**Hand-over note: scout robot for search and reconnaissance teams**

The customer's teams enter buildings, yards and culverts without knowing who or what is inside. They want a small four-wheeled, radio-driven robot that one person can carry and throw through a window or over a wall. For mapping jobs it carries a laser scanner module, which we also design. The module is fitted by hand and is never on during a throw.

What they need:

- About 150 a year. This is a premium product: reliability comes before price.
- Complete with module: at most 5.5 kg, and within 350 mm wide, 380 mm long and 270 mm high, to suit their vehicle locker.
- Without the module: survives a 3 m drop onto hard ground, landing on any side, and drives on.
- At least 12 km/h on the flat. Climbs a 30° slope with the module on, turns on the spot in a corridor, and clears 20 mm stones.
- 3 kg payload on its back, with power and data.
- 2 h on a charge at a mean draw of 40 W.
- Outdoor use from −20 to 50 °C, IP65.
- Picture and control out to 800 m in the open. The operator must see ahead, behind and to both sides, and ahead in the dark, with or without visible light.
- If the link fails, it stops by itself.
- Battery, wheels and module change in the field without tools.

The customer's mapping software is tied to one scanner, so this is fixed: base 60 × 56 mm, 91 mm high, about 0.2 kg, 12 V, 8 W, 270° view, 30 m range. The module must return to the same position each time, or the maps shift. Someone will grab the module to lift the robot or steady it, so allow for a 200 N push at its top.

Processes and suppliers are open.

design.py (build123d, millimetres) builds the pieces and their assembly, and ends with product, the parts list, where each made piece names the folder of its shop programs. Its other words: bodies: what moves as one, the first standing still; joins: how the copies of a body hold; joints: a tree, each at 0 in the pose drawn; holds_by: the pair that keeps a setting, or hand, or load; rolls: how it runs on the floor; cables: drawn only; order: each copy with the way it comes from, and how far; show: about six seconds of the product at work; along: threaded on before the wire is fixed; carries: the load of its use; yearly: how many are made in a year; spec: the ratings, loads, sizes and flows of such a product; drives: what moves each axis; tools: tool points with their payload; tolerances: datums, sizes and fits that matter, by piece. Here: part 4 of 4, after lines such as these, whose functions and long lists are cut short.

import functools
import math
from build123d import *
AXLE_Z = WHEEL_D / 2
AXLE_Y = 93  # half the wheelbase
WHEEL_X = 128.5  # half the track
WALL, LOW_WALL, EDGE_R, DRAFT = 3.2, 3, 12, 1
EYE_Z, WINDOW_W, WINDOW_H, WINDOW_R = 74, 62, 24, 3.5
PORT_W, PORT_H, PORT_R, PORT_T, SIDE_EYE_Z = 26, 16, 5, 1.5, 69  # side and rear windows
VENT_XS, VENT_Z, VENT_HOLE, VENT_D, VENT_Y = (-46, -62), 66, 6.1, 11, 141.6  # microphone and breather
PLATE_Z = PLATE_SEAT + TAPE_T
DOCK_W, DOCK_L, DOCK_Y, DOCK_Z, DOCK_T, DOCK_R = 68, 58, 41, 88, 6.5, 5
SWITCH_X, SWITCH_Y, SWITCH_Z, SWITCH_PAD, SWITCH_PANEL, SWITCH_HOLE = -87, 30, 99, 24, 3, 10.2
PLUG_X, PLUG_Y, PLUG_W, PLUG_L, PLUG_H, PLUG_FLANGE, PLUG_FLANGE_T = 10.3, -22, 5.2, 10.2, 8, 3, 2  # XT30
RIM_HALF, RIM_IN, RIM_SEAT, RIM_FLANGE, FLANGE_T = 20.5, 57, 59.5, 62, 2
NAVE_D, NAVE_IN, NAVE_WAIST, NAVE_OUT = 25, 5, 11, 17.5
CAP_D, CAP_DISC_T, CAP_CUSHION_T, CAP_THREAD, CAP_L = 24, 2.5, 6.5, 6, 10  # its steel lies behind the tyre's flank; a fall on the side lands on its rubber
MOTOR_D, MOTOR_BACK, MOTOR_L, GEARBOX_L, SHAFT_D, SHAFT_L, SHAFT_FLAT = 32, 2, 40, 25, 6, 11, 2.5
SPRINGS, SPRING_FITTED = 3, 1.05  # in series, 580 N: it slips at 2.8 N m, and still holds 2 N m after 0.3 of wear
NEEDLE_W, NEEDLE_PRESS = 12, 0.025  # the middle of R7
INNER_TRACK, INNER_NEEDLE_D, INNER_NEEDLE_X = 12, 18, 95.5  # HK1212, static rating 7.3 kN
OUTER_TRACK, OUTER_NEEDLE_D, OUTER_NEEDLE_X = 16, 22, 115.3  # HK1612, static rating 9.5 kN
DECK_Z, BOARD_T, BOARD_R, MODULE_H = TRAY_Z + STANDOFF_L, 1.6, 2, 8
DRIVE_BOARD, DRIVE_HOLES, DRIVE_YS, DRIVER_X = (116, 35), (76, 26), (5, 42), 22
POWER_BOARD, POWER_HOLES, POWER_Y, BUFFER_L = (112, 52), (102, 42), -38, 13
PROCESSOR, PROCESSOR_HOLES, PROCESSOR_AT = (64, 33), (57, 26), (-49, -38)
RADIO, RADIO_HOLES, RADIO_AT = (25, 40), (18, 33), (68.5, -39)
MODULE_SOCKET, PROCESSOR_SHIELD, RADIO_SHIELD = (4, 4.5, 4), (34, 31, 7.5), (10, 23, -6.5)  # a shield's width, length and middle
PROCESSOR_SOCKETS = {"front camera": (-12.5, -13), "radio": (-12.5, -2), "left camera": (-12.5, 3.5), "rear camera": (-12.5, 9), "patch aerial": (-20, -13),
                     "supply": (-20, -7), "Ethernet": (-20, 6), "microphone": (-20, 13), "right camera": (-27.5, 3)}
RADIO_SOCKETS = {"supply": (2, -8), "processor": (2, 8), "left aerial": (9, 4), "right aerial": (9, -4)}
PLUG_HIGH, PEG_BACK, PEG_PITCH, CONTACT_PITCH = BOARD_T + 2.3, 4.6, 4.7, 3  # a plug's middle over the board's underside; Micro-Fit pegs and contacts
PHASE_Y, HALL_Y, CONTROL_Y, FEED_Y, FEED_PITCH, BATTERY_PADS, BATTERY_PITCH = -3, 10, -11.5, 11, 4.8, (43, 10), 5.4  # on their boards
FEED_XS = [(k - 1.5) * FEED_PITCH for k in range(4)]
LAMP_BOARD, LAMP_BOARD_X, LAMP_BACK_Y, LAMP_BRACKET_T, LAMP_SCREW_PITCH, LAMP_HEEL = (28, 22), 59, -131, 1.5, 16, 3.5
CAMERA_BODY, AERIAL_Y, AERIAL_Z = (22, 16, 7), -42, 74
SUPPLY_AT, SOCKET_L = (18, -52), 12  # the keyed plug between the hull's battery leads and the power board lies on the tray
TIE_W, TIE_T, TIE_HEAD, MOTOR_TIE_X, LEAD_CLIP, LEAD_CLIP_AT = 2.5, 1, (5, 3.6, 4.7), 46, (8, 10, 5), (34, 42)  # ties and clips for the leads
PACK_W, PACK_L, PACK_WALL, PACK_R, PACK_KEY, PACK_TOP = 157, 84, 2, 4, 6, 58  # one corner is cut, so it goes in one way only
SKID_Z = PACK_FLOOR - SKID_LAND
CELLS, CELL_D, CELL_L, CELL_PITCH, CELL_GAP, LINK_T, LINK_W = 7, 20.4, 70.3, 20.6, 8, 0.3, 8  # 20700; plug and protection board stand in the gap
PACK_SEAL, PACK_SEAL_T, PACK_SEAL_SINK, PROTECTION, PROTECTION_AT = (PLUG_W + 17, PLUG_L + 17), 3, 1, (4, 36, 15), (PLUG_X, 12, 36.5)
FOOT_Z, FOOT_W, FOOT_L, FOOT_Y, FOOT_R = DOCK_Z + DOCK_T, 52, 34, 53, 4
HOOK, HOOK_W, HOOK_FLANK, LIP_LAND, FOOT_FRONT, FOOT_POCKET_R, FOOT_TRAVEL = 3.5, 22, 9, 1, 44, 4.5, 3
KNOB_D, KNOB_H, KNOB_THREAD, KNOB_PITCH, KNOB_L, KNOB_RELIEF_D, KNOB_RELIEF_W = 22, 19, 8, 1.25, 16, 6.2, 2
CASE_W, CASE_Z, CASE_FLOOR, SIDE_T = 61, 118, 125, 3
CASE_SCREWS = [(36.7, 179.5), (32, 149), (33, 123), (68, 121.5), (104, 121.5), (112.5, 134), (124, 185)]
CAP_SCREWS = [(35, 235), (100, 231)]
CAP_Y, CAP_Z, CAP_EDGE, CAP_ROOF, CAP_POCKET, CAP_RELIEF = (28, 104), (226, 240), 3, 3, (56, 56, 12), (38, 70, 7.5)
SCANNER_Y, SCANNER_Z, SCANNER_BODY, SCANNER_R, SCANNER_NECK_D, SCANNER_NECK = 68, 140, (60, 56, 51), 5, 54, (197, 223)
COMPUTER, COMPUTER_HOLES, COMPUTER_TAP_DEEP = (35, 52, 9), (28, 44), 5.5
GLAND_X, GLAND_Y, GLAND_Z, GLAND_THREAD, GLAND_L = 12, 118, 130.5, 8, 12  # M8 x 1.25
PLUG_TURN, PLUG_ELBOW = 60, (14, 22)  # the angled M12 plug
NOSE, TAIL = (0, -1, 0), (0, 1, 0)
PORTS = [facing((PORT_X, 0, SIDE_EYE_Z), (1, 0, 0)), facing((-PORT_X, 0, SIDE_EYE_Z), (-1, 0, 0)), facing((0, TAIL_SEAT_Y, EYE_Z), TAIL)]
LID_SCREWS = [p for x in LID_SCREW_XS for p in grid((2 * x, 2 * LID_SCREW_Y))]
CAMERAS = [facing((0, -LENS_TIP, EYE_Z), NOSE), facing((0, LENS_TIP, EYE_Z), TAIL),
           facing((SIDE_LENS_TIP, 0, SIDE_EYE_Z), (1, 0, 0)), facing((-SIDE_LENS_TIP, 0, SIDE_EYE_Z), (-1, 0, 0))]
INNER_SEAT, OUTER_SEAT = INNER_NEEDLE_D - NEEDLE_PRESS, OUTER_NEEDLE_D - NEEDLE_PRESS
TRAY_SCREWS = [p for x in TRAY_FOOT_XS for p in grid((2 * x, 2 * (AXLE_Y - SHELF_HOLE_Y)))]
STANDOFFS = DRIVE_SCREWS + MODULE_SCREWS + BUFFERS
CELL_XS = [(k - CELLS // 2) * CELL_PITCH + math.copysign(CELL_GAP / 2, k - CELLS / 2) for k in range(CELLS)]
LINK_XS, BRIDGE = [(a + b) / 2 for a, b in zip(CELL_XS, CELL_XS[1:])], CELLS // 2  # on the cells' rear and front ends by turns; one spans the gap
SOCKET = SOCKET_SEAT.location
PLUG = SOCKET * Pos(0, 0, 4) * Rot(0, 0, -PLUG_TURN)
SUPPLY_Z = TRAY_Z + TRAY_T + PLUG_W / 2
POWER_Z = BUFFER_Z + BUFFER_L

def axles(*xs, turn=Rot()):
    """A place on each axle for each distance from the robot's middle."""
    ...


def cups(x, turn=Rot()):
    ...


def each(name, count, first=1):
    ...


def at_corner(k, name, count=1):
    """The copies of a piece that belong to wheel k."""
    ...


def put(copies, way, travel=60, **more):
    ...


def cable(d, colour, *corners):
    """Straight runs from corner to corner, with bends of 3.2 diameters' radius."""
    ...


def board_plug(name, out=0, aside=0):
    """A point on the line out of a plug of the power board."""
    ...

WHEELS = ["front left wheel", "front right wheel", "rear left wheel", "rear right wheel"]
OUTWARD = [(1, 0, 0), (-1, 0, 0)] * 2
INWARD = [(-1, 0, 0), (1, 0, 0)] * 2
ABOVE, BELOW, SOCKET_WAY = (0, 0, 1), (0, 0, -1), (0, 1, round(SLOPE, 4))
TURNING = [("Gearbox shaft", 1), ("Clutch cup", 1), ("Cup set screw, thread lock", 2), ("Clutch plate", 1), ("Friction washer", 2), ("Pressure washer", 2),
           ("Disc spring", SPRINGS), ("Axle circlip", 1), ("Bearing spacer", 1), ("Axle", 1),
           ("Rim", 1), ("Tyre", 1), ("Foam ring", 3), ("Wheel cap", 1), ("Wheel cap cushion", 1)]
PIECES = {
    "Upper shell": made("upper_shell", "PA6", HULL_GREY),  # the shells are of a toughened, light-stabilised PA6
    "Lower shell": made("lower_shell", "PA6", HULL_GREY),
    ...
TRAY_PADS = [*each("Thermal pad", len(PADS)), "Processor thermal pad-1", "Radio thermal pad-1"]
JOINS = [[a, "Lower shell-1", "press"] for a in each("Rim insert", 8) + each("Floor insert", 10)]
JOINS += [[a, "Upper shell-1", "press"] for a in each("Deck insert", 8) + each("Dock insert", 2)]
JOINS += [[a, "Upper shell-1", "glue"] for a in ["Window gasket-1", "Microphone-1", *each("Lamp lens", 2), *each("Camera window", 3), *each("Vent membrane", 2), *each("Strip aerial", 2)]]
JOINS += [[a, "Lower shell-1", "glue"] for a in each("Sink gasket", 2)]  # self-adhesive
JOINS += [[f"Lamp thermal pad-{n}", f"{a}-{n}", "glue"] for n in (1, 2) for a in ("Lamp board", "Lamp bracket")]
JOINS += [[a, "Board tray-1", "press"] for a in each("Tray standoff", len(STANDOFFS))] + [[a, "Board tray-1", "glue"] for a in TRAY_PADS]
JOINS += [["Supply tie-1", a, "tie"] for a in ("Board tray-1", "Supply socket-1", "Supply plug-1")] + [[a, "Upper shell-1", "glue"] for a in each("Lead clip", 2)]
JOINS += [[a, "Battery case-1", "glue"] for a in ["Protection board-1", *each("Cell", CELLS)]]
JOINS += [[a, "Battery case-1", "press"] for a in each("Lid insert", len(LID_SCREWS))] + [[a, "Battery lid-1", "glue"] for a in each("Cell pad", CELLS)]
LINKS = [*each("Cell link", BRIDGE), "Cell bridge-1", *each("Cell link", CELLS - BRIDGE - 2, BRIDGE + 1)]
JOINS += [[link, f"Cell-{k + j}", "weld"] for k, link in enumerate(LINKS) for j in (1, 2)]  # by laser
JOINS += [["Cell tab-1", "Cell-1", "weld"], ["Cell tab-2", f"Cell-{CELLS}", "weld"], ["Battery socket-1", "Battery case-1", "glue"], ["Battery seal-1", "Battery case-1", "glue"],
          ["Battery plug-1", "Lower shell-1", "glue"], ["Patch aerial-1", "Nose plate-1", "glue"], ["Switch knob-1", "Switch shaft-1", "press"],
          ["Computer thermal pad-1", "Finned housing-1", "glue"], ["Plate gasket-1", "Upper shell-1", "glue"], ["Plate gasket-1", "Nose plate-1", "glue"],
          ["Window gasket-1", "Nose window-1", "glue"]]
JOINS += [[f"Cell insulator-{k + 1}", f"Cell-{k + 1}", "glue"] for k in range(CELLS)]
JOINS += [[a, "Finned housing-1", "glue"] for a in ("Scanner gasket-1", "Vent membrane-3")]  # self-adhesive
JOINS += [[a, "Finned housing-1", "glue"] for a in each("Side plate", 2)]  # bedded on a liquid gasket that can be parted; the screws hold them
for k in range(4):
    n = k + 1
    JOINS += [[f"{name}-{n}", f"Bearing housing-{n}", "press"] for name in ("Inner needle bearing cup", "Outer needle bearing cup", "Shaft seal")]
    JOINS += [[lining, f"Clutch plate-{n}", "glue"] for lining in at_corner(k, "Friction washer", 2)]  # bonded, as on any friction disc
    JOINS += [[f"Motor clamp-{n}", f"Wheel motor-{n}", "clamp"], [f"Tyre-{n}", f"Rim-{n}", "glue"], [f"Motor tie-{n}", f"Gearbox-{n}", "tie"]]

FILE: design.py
def gearmotor_steps(k):
    """Down beside the bulkhead and out onto its pilot; the screws come down into the clutch bay, their key and the cup through the cheek's bore."""
    n, out, cup = k + 1, OUTWARD[k], Plane(cups(0)[k])
    return [{"put": [f"Gearbox-{n}", f"Wheel motor-{n}", f"Gearbox shaft-{n}"], "path": [[-1.3 * out[0], 0, 0], [0, 0, 60]]},
            {"put": at_corner(k, "Gearbox screw", 4), "path": [[9.5 * out[0], 0, 0], [0, 0, 40]]}, put(f"Motor clamp-{n}", ABOVE, 30), put(f"Clutch cup-{n}", out, 40),
            *[put(a, [round(v, 4) for v in way], 30) for a, way in zip(at_corner(k, "Cup set screw, thread lock", 2), (cup.x_dir, cup.y_dir))]]


def corner_groups(k):
    """Bearing cartridge and wheel of one corner, each built on the bench."""
    n, out, inward = k + 1, OUTWARD[k], INWARD[k]
    washer, lining, thrust = (at_corner(k, name, 2) for name in ("Pressure washer", "Friction washer", "Thrust washer"))
    stack = [thrust[0], f"Bearing spacer-{n}", *at_corner(k, "Disc spring", SPRINGS)[::-1], washer[0], f"@disc {n}", washer[1], f"Axle circlip-{n}"]
    return [
        {"group": f"disc {n}", "steps": [{"put": [f"Clutch plate-{n}"]}, put(lining[0], out, 10), put(lining[1], inward, 10)]},
        {"group": f"cartridge {n}", "steps": [
            {"put": [f"Bearing housing-{n}"]}, put([f"Inner needle bearing cup-{n}", f"Inner needle bearing cage-{n}"], inward, 30), put(thrust[1], out, 30),
            put([f"Outer needle bearing cup-{n}", f"Outer needle bearing cage-{n}"], out, 30), put(f"Shaft seal-{n}", out, 30), put(f"Axle-{n}", out, 60),
            *[put(a, inward, 30) for a in stack], put(f"Housing O-ring-{n}", inward, 40)]},
        {"group": f"wheel {n}", "steps": [{"put": [f"Tyre-{n}"]}, *[{"put": [a], "in_place": "opened"} for a in at_corner(k, "Foam ring", 3)], put(f"Rim-{n}", out, 60)]},  # the foam is folded in
    ]


def camera_group(k):
    camera, way = ("Front camera-1", *each("Camera", 3))[k], tuple(CAMERAS[k].z_dir)
    return {"group": f"camera {k + 1}", "steps": [{"put": [camera]}, put(f"Camera bracket-{k + 1}", way, 20), put(at_corner(k, "Camera screw", 2), way, 15)]}


# Every machine screw and pillar goes in with medium thread lock. Nylon is primed before it is glued.
# Each cartridge is screwed home by hand, on thread lock and a greased O-ring, while its axle is turned, with the hull open.
# The two of an axle are tightened against each other to 40 N m; the carriers are screwed down once the cartridges have lined them up.
SIDE_COUNT = len(CASE_SCREWS + CAP_SCREWS)
ORDER = [
    {"put": ["Lower shell-1"]}, put(each("Rim insert", 8) + each("Floor insert", 8), ABOVE), put(each("Floor insert", 2, 9), BELOW, 40), put("Battery plug-1", BELOW, 40),
    put(each("Sink gasket", 2), ABOVE),
    *[{"group": f"axle {n}", "steps": [{"put": [f"Drive carrier-{n}"]}, *gearmotor_steps(2 * n - 2), *gearmotor_steps(2 * n - 1), put(at_corner(n - 1, "Clamp screw", 4), ABOVE, 30),
                                      {"put": at_corner(n - 1, "Motor tie", 2), "in_place": "tied"}]}
      for n in (1, 2)],
    put("@axle 1", ABOVE, 70), put("@axle 2", ABOVE, 70),
    *[step for k in range(4) for step in (*corner_groups(k), put(f"@cartridge {k + 1}", OUTWARD[k], 40))],
    put(each("Carrier screw", 8), ABOVE),
    put(each("Clutch guard", 4), ABOVE, 40), put(each("Guard screw", 8), ABOVE, 40),
    put(each("Pillar", 2) + each("Nose pillar", 2), ABOVE),
    {"group": "tray", "steps": [{"put": ["Board tray-1"]}, put(each("Tray standoff", len(STANDOFFS)), BELOW, 10), put(TRAY_PADS, ABOVE, 10),
                                put([*each("Drive board", 2), "Processor module-1", "Radio module-1"], ABOVE, 20), put(each("Board screw", 16), ABOVE, 20),
                                put(each("Buffer washer", 4), ABOVE, 20), put(each("Board buffer", 4), ABOVE, 20)]},
    put("@tray", ABOVE), put(each("Tray screw", len(TRAY_SCREWS)), ABOVE),
    put("Supply socket-1", ABOVE, 30), {"put": ["Supply plug-1"], "path": [[9, 0, 0], [0, 0, 30]]}, {"put": ["Supply tie-1"], "in_place": "tied"},
    put("Power board-1", ABOVE, 30), put(each("Board screw", 4, 17), ABOVE, 30),
    *[step for k in range(4) for step in (camera_group(k), put(f"@camera {k + 1}", ABOVE))], put(each("Bracket screw", 8), ABOVE),
    put(each("Lamp bracket", 2), ABOVE, 40), put(each("Lamp screw", 4), ABOVE, 40),
    *[{"put": each(a, 2), "path": [[0, -1, 0], [0, 0, 40]]} for a in ("Lamp thermal pad", "Lamp board")],
    put("Hull seal-1", ABOVE), put(each("Pillar sealing washer", 2), ABOVE, 20),
    {"group": "upper shell", "steps": [
        {"put": ["Upper shell-1"]}, put(each("Deck insert", 4) + each("Dock insert", 2), ABOVE, 40), put(each("Deck insert", 4, 5), BELOW),
        put("Window gasket-1", NOSE, 20), put(["Nose window-1", *each("Lamp lens", 2)], NOSE, 20),
        *[put(f"Camera window-{k + 1}", port.z_dir, 20) for k, port in enumerate(PORTS)], put("Microphone-1", TAIL, 20), put(each("Vent membrane", 2), TAIL, 20),
        *[{"put": [f"Strip aerial-{k + 1}"], "path": [[-3 * s, 0, 0], [0, 0, -40]]} for k, s in enumerate((1, -1))],
        put(each("Lead clip", 2), BELOW), put("Switch gasket-1", BELOW), put(["Main switch-1", "Switch shaft-1"], BELOW), put("Switch nut-1", ABOVE, 30), put("Switch knob-1", ABOVE, 30),
        put("Socket gasket-1", SOCKET_WAY, 30), put("Payload socket-1", SOCKET_WAY, 30), {"put": ["Socket nut-1"], "path": [[-8 * v for v in SOCKET_WAY], [0, 0, -50]]},
        put("Plate gasket-1", ABOVE, 20), put("Nose plate-1", ABOVE, 20), put("Patch aerial-1", BELOW), put(each("Plate screw", 4), ABOVE, 20),
        put("Dock-1", ABOVE, 40), put(each("Dock screw", 2), ABOVE, 40)]},
    put("@upper shell", ABOVE, 80), put(each("Sealing washer", 10), ABOVE), put(each("Shell screw", 10), ABOVE), put(each("Pillar screw", 2), ABOVE, 40),
    put(each("Sealing washer", 4, 11), BELOW, 70), put(each("Shell screw", 4, 11), BELOW, 75),
    *[step for k in range(4) for step in (put(f"@wheel {k + 1}", OUTWARD[k], 60), put([f"Wheel cap-{k + 1}", f"Wheel cap cushion-{k + 1}"], OUTWARD[k], 20))],
    {"group": "cells", "steps": [{"put": ["Cell-1"]}, *[put(a, ABOVE, 25) for a in each("Cell", CELLS - 1, 2)],
                                 put(each("Cell insulator", CELLS)[::2], TAIL, 10), put(each("Cell insulator", CELLS)[1::2], NOSE, 10),
                                 put([*LINKS[::2], "Cell tab-2"], TAIL, 10), put([*LINKS[1::2], "Cell tab-1"], NOSE, 10)]},
    {"group": "lid", "steps": [{"put": ["Battery lid-1"]}, put(each("Cell pad", CELLS), ABOVE, 20), put("Lid seal-1", ABOVE, 20)]},
    {"group": "battery", "steps": [{"put": ["Battery case-1"]}, put(each("Lid insert", len(LID_SCREWS)), BELOW, 15), put(each("Battery thumb screw", 2), BELOW, 30),
                                   put(each("Thumb screw clip", 2), (-1, 0, 0), 15), put("Battery socket-1", BELOW, 30), put("@cells", BELOW, 30), put("Protection board-1", BELOW, 30),
                                   put("@lid", BELOW, 20), put(each("Lid screw", len(LID_SCREWS)), BELOW, 15), put("Battery seal-1", ABOVE, 10)]},
    put("@battery", BELOW, 40),
    {"group": "module", "steps": [
        {"put": ["Finned housing-1"]}, put("Cable gland-1", TAIL, 30), put("Vent membrane-3", TAIL, 10), put("Computer thermal pad-1", ABOVE, 80), put(each("Computer spacer", 4), ABOVE, 80),
        {"put": ["Module computer-1"], "path": [[0, 0, 0.5], [60, 0, 0]]}, put(each("Computer screw", 4), ABOVE, 80), put(each("Scanner spacer", 4), ABOVE, 80),
        put("Scanner gasket-1", ABOVE, 80), put(["Scanner body-1", "Scanner window-1", "Scanner mirror-1"], ABOVE, 70), put(each("Scanner sealing washer", 4), BELOW, 20),
        put(each("Scanner screw", 4), BELOW, 40), put("Module foot-1", BELOW, 20), put(each("Foot screw", 4), BELOW, 40), put("Lanyard screw-1", (1, 0, 0), 15),
        put(["Ball plunger body-1", "Ball plunger ball-1"], NOSE, 12),
        put("Side plate-1", (1, 0, 0), 20), put(each("Side screw", len(CASE_SCREWS)), (1, 0, 0), 20), put("Guard cap-1", ABOVE, 30),
        put(each("Side screw", len(CAP_SCREWS), len(CASE_SCREWS) + 1), (1, 0, 0), 20), put("Side plate-2", (-1, 0, 0), 20), put(each("Side screw", SIDE_COUNT, SIDE_COUNT + 1), (-1, 0, 0), 20)]},
    {"put": ["@module"], "path": [[0, FOOT_TRAVEL, 0], [0, 0, 60]]}, {"put": ["Dock thumb screw-1"], "path": [[0, -KNOB_L - 2, 0], [0, 0, 3], [60, 0, 0]]},
    put("Payload plug-1", SOCKET_WAY, 30),
]

LOW_PLUG, HIGH_PLUG = DECK_Z + PLUG_HIGH, POWER_Z + PLUG_HIGH
PHASE_LANE, HALL_LANE, CROSS_LANE, DECK_LANE = 99.5, 98, 96.5, 78  # heights over the motor clamps, over the motors' leads, and under the power board
CLIP_LANE = DOCK_Z - WALL - LEAD_CLIP[2] / 2


def motor_cables(s):
    """Phases and Hall leads of the two motors on one side: over the clamp, down under the gearbox's tie, and off inboard of the bulkhead."""
    end = s * DRIVE_BOARD[0] / 2
    phases = [[(58, -68, 97), (80, -58, 99), (80, -22, 92), (76, -14, 84)], [(58, 70, 92), (77, 63, 91)]]
    halls = [[(62.5, -70, 92.5), (80, -62, 95), (80, -40, 91), (80, -28, 88), (68, -16, 83)], [(62.5, 80, 92), (63, 68, 84), (70, 62, 80)]]
    cables = []
    for t, board, *ways in zip((-1, 1), DRIVE_YS, phases, halls):
        for d, colour, start, aside, lane, plug, way in zip((2.6, 1.6), ("black", "grey"), (8, 4), (0, 2.3), (PHASE_LANE, HALL_LANE), (PHASE_Y, HALL_Y), ways):
            y, lying = t * (AXLE_Y + aside), AXLE_Z + (MOTOR_D + d) / 2
            way = [(start, y, lying - d / 2 - 0.2), (start, y, lane), (27, y, lane), (38, y, lying), (way[0][0], y, lying), *way, (way[-1][0], board + s * plug, LOW_PLUG)]
            cables.append(cable(d, colour, *[(s * x, y, z) for x, y, z in way], (end, *way[-1][1:])))
    return cables


def supply_cables():
    """From the battery plug, up through the tray, to the keyed socket; and from its mate to the power board. Both pairs are soldered on the bench."""
    (x, y), cables = SUPPLY_AT, []
    for t, colour, turn, lane, low in ((1, "red", -12, 46.5, SUPPLY_Z), (-1, "black", -8, 43, 72)):
        pin, contact, pad = PLUG_Y + t * 2.5, y - t * 2.5, (BATTERY_PADS[0], POWER_Y + BATTERY_PADS[1] + t * BATTERY_PITCH / 2)
        cables.append(cable(2.4, colour, (PLUG_X, pin, PACK_TOP + PLUG_H), (PLUG_X, pin, 73.7), (turn, pin, 73.7), (turn, contact, SUPPLY_Z), (x - SOCKET_L, contact, SUPPLY_Z)))
        cables.append(cable(2.4, colour, (x + PLUG_H, contact, SUPPLY_Z), (lane, contact, SUPPLY_Z), (*pad, low), (*pad, POWER_Z)))
    return cables


def drive_cables(name, board, s):
    """Supply, two leads a pole, and control from the power board to one drive board."""
    cables = []
    for k, (colour, pad) in enumerate(zip(("red", "red", "black", "black"), FEED_XS)):
        start, y = [board_plug(f"{name} feed", out, (k - 1.5) * CONTACT_PITCH) for out in (0, 4)], board + FEED_Y
        way = [(start[0][0], 12, 79), (start[0][0], y - 26, 81.5)] * (s > 0)
        cables.append(cable(2, colour, *start, *way, (pad, y, 81.5), (pad, y, DECK_Z + BOARD_T)))
    y = board + CONTROL_Y
    way = [board_plug("front control", 5.5), (-24, y, 79), (0, y, 79)] if s < 0 else [board_plug("rear control", 5), (22, 6, 76), (22, y, 76), (8, y, 78.5), (0, y, 78.5)]
    return cables + [cable(1.2, "grey", board_plug(f"{name} control"), *way, (0, y, LOW_PLUG + 2))]


def pack_cables():
    """From the end tabs and each link, behind the fences, to the protection board; and from this to the socket."""
    x, middle, low = PROTECTION_AT
    side, lane, cables = CELL_L / 2 + LINK_T, PACK_L / 2 - PACK_WALL - 1.5, []
    for t, colour, start in ((-1, "black", CELL_XS[0]), (1, "red", CELL_XS[-1])):
        end = middle + t * (PROTECTION[1] / 2 - 4)
        cables.append(cable(1.9, colour, (start, t * side, 41), (start - 5 * t, t * lane, 39), (start - 15 * t, t * lane, 36), (x + 3.2 * t, t * lane, 36),
                            (x + 3.2 * t, end + 4 * t, 36), (x + 2 * t, end, low + 1.5)))
    near = middle - PROTECTION[1] / 2
    cables += [cable(1.9, colour, (x, PLUG_Y + t * 2.5, PACK_TOP - SOCKET_L), (x, PLUG_Y + t * 2.5, z), (x, near, z)) for t, colour, z in ((1, "red", 39.9), (-1, "black", 37.8))]
    for k, start in enumerate(LINK_XS):
        t, z = (-1) ** k, 38 + k // 2
        end = middle + t * (PROTECTION[1] / 2 - 2)
        way = [(start, t * side, 44), (start, t * lane, 44), (x - 3.2 * t, t * lane, z), (x - 3.2 * t, end + 2 * t, z), (x - 2 * t, end, z)]
        cables.append(cable(0.6, "white", *([(x - 3, -CELL_L / 2, 43), (x - 3, end - 2, 43), (x - 2, end, 43)] if k == BRIDGE else way)))
    return cables


def into(module, name, x=None, y=None, z=DECK_LANE):
    """The last corners of a lead that comes along its lane and drops into a socket of the processor or the radio."""
    at, sockets = {"processor": (PROCESSOR_AT, PROCESSOR_SOCKETS), "radio": (RADIO_AT, RADIO_SOCKETS)}[module]
    a, b = at[0] + sockets[name][0], at[1] + sockets[name][1]
    return [(a if x is None else x, b if y is None else y, z)] * (x is not None or y is not None) + [(a, b, z), (a, b, DECK_Z + BOARD_T + MODULE_SOCKET[2])]


def clipped(x):
    """The corners of a lead that passes a clip under the dock."""
    return [(x, LEAD_CLIP_AT[1] + t * (LEAD_CLIP[1] / 2 + 3), CLIP_LANE) for t in (1, -1)]


def socket_lead(aside):
    return [(SOCKET * Pos(aside, 0, -deep)).position for deep in (9, 15)]


# Rail     source                                      volts          amperes        feeds
# battery  7 cells of 30 A, 88 Wh, through the 20 A    25.2 (21-29.4) 11, peak 16    each drive board (13.2 A at most) by two contacts and two 0.75 mm2 leads a pole
#          fuse, the shunt and the main switch's MOSFETs
# 12 V     converter on the power board                12             2              radio and lamps alone: 1 A with both colours lit
# payload  a converter of its own, switched softly     12             2              the payload socket, through a 1.5 A fuse; an overload there leaves the radio's rail as it is
# 5 V      converter on the power board                5              2              processor, and from it the cameras, microphone and patch aerial
# 3.3 V    regulator on the power board                3.3            0.1            controller, current amplifier and inertial sensor
# Hall     each driver's own converter                 5              0.03           the Hall sensors of its motor
# Each wheel motor (2.5 A, 6 A peak, limited at 6.6 A): one driver on its axle's drive board, by a three-core phase cable and a six-core cable for Hall sensors and thermistor.
# The controller reads the battery's current at the shunt and cuts the duty at 16 A. It starts with 1.5 N m a wheel at most (0.8 with the full payload),
# and cuts the drive when the inertial sensor shows the nose lifting. It derates the drive on the motors' thermistors, on its own for the hull's air (from 70 C),
# and on the temperatures that processor and radio report (from 80 C), so that video and link are the last to suffer.
# The drivers get speed, direction, brake and sleep by a flat control cable, and send back two Hall lines a motor, by which the controller holds its place on a slope.
# Left to themselves (reset, watchdog, broken cable) they short the windings; the main switch cuts them.
# Scanner and its mirror motor: 12 V and data from the module's computer, which has both from the payload socket.
# The leads of the upper shell are long enough for it to be tipped up on its right edge while they are plugged in.
CABLES = [
    *supply_cables(), *pack_cables(), *drive_cables("front", DRIVE_YS[0], -1), *drive_cables("rear", DRIVE_YS[1], 1), *motor_cables(1), *motor_cables(-1),
    cable(2, "grey", board_plug("processor"), *into("processor", "supply", z=HIGH_PLUG)),  # processor: 5 V and serial line
    cable(1.6, "grey", board_plug("radio"), *into("radio", "supply", z=HIGH_PLUG)),  # radio: 12 V
    cable(1.2, "blue", *into("radio", "processor", 62, -35)[::-1], (50, -40, DECK_LANE), *into("processor", "radio")),
    cable(1.1, "black", (99.8, -35, AERIAL_Z), (90, -35, AERIAL_Z), (90, -24, 78), (74, -22, 80), (66, -19, 90), (56, -19, 94), (-20, -19, 94), (-20, -27, 97), (64, -27, 97), *into("radio", "left aerial", z=86)),
    cable(1.1, "black", (-99.8, -38, AERIAL_Z), (-86, -38, AERIAL_Z), (-82, -42, 84), (-74, -56, 90), (-60, -60, 101), (60, -60, 101), (74, -54, 88), *into("radio", "right aerial", z=84)),
    cable(1.1, "black", (-2, -69, PLATE_Z - 6), (-2, -69, 98), (30, -69, 98), (30, -77, 98), (-10, -77, 98), (-20, -70, 96), (-58, -70, 93), (-62, -62, 86), *into("processor", "patch aerial", y=-58, z=82)),
    cable(1.2, "black", (0, -116, DECK_LANE), (0, -51, DECK_LANE), *into("processor", "front camera")),  # between the motors
    cable(1.2, "black", (0, 116, DECK_LANE), (0, 68, DECK_LANE), (-21, 58, 76), (-21, -10, 76), (-21, -29, DECK_LANE), *into("processor", "rear camera")),
    cable(1.2, "black", (82.5, -8, SIDE_EYE_Z), (62, -8, SIDE_EYE_Z), (52, -10, DECK_LANE), (30, -14, DECK_LANE), (0, -34.5, DECK_LANE), *into("processor", "left camera")),
    cable(1.2, "black", (-82.5, -8, SIDE_EYE_Z), (-77, -8, SIDE_EYE_Z), (-77, -18, 74), *into("processor", "right camera", y=-26)),
    *[cable(1.6, "grey", board_plug(name), board_plug(name, 6), (s * 27, -82, 92), (s * 27, -104, 92), (s * 60, -120, 90), (s * 78.5, -120, 82),
            *[(s * x, LAMP_BACK_Y - PLUG_HIGH, EYE_Z) for x in (78.5, LAMP_BOARD_X + LAMP_BOARD[0] / 2)]) for s, name in ((1, "left lamp"), (-1, "right lamp"))],
    cable(1.6, "grey", (SWITCH_X, SWITCH_Y, 83), (SWITCH_X, SWITCH_Y, 76), (-52, 26, 82), (-52, 14, 82), (SWITCH_X, 14, 80), (SWITCH_X, -31, 82), (-70, -31, HIGH_PLUG), board_plug("switch")),  # main switch
    cable(1.1, "black", (VENT_XS[0], VENT_Y - 2.3, VENT_Z), (VENT_XS[0], 123, VENT_Z), (-45, 121, CROSS_LANE), (-45, 82, CROSS_LANE), (-45, 66, CLIP_LANE),
          *clipped(-35.8), (-45, 22, DECK_LANE), (-45, -6, DECK_LANE), (-60, -11, 79),
          *into("processor", "microphone", y=-16)),
    cable(1.5, "grey", *socket_lead(-2.5), (58.5, 108, CROSS_LANE), (52, 82, CROSS_LANE), (43, 66, CLIP_LANE), *clipped(35), (43, 22, 80), (43, 8, 80), (53, 8, 80), (53, 56, 82), (63, 56, 82), (63, -8, 82), (63, -26, HIGH_PLUG),
          board_plug("payload", 7), board_plug("payload")),  # payload: 12 V
    cable(1.5, "blue", *socket_lead(2.5), (48, 109, 94), (-41, 109, CROSS_LANE), (-41, 82, CROSS_LANE), (-41, 66, CLIP_LANE), *clipped(-33.5), (-41, 22, DECK_LANE + 1),
          (-41, -24, DECK_LANE + 1), (-65, -24, DECK_LANE + 1),
          *into("processor", "Ethernet", z=DECK_LANE + 1)),  # payload
    cable(4, "black", *[(PLUG * Pos(0, PLUG_ELBOW[1] + out, PLUG_ELBOW[0])).position for out in (0, 29)], (GLAND_X, 146, GLAND_Z), (GLAND_X, 104, GLAND_Z), (7, 93, GLAND_Z + 1)),  # the module's lead
    *[cable(1.2, colour, (-23, y, SCANNER_Z), (-23, y, 132), (1 - COMPUTER[0] / 2, y, 132)) for y, colour in ((64, "red"), (67, "black"), (72, "blue"))],  # scanner: 12 V, return, Ethernet
    cable(1.2, "black", (2, 93, 132), (2, 100, 132), (2, 100, CASE_FLOOR)),  # the computer's ground to the housing
]

product = {
    "name": "Four-wheeled reconnaissance robot with laser scanner module",
    "yearly": 150,
    "pieces": PIECES,
    "bodies": {"hull": ["Lower shell-1"], **{wheel: [a for name, count in TURNING for a in at_corner(k, name, count)] for k, wheel in enumerate(WHEELS)},
               "scanner mirror": ["Scanner mirror-1"], "main switch": ["Switch shaft-1", "Switch knob-1"]},
    "joins": JOINS,
    "joints": [*[{"name": wheel, "type": "hinge", "on": "hull", "moves": wheel, "at": list(place.position), "axis": [1, 0, 0]} for wheel, place in zip(WHEELS, axles(WHEEL_X))],
               {"name": "scanner mirror", "type": "hinge", "on": "hull", "moves": "scanner mirror", "at": [0, SCANNER_Y, SCANNER_NECK[0]], "axis": [0, 0, 1]},
               {"name": "main switch", "type": "hinge", "on": "hull", "moves": "main switch", "at": [SWITCH_X, SWITCH_Y, SWITCH_Z], "axis": [0, 0, 1], "range": [0, 90],
                "holds_by": ["Main switch-1", "Switch shaft-1"]}],
    "drives": [*[{"joint": wheel, "by": [f"Gearbox-{k + 1}", f"Gearbox shaft-{k + 1}"], "rated": 0.8, "peak": 2, "speed": 3180} for k, wheel in enumerate(WHEELS)],
               {"joint": "scanner mirror", "by": ["Scanner body-1", "Scanner mirror-1"], "rated": 0.005, "peak": 0.01, "speed": 14400}],
    "rolls": {"along": [0, -1, 0], "wheels": [[wheel, f"Tyre-{k + 1}"] for k, wheel in enumerate(WHEELS)]},
    "tools": [{"on": "Dock-1", "at": [0, FOOT_Y, FOOT_Z], "payload_kg": 3}],
    "carries": [{"on": ["Dock-1"], "newtons": 30}],
    "tolerances": {"Bearing housing": {"features": [{"at": [0, 0, x + NEEDLE_W / 2], "d": d, "size": "JS7"}
                                                    for x, d in ((INNER_NEEDLE_X, INNER_SEAT), (OUTER_NEEDLE_X, OUTER_SEAT))]},  # 18 R7 and 22 R7
                   "Axle": {"features": [{"at": [d / 2, 0, x + NEEDLE_W / 2], "size": "h5"} for x, d in ((INNER_NEEDLE_X, INNER_TRACK), (OUTER_NEEDLE_X, OUTER_TRACK))]}},
    "cables": CABLES,
    "order": ORDER,
    "show": [{"move": {"main switch": 90}, "seconds": 0.5}, {"light": True, "seconds": 0.5}, {"move": {"roll": 400, "scanner mirror": 1080}, "seconds": 2.5},
             {"move": {"roll": 0, "scanner mirror": 2160}, "seconds": 2.5}],
    "spec": {"grams": 5500, "size": [310, 336, 240], "volts": 25.2, "watts": 40, "run_hours": 2, "ip": 65, "use": "outdoor", "celsius": [-20, 50],
             # a landing at 120 g on two wheels, less the wheel's own mass; the same on the side, on two caps; a stone under the pack; the clutch's slip; a hand on the module
             "loads": [{"on": "Rim-1", "newtons": 2600, "way": [0, 0, 1], "at": [WHEEL_X, -AXLE_Y, AXLE_Z - RIM_SEAT]},
                       {"on": "Wheel cap-1", "newtons": 3200, "way": [-1, 0, 0], "at": [WHEEL_X + NAVE_OUT + CAP_DISC_T, -AXLE_Y, AXLE_Z]},
                       {"on": "Battery lid-1", "newtons": 2000, "way": [0, 0, 1], "at": [0, 0, SKID_Z]}, {"joint": WHEELS[0], "newton_metres": 2.8},
                       {"on": "Guard cap-1", "newtons": 200, "way": [0, -1, 0], "at": [0, CAP_Y[1], sum(CAP_Z) / 2]}]},
}
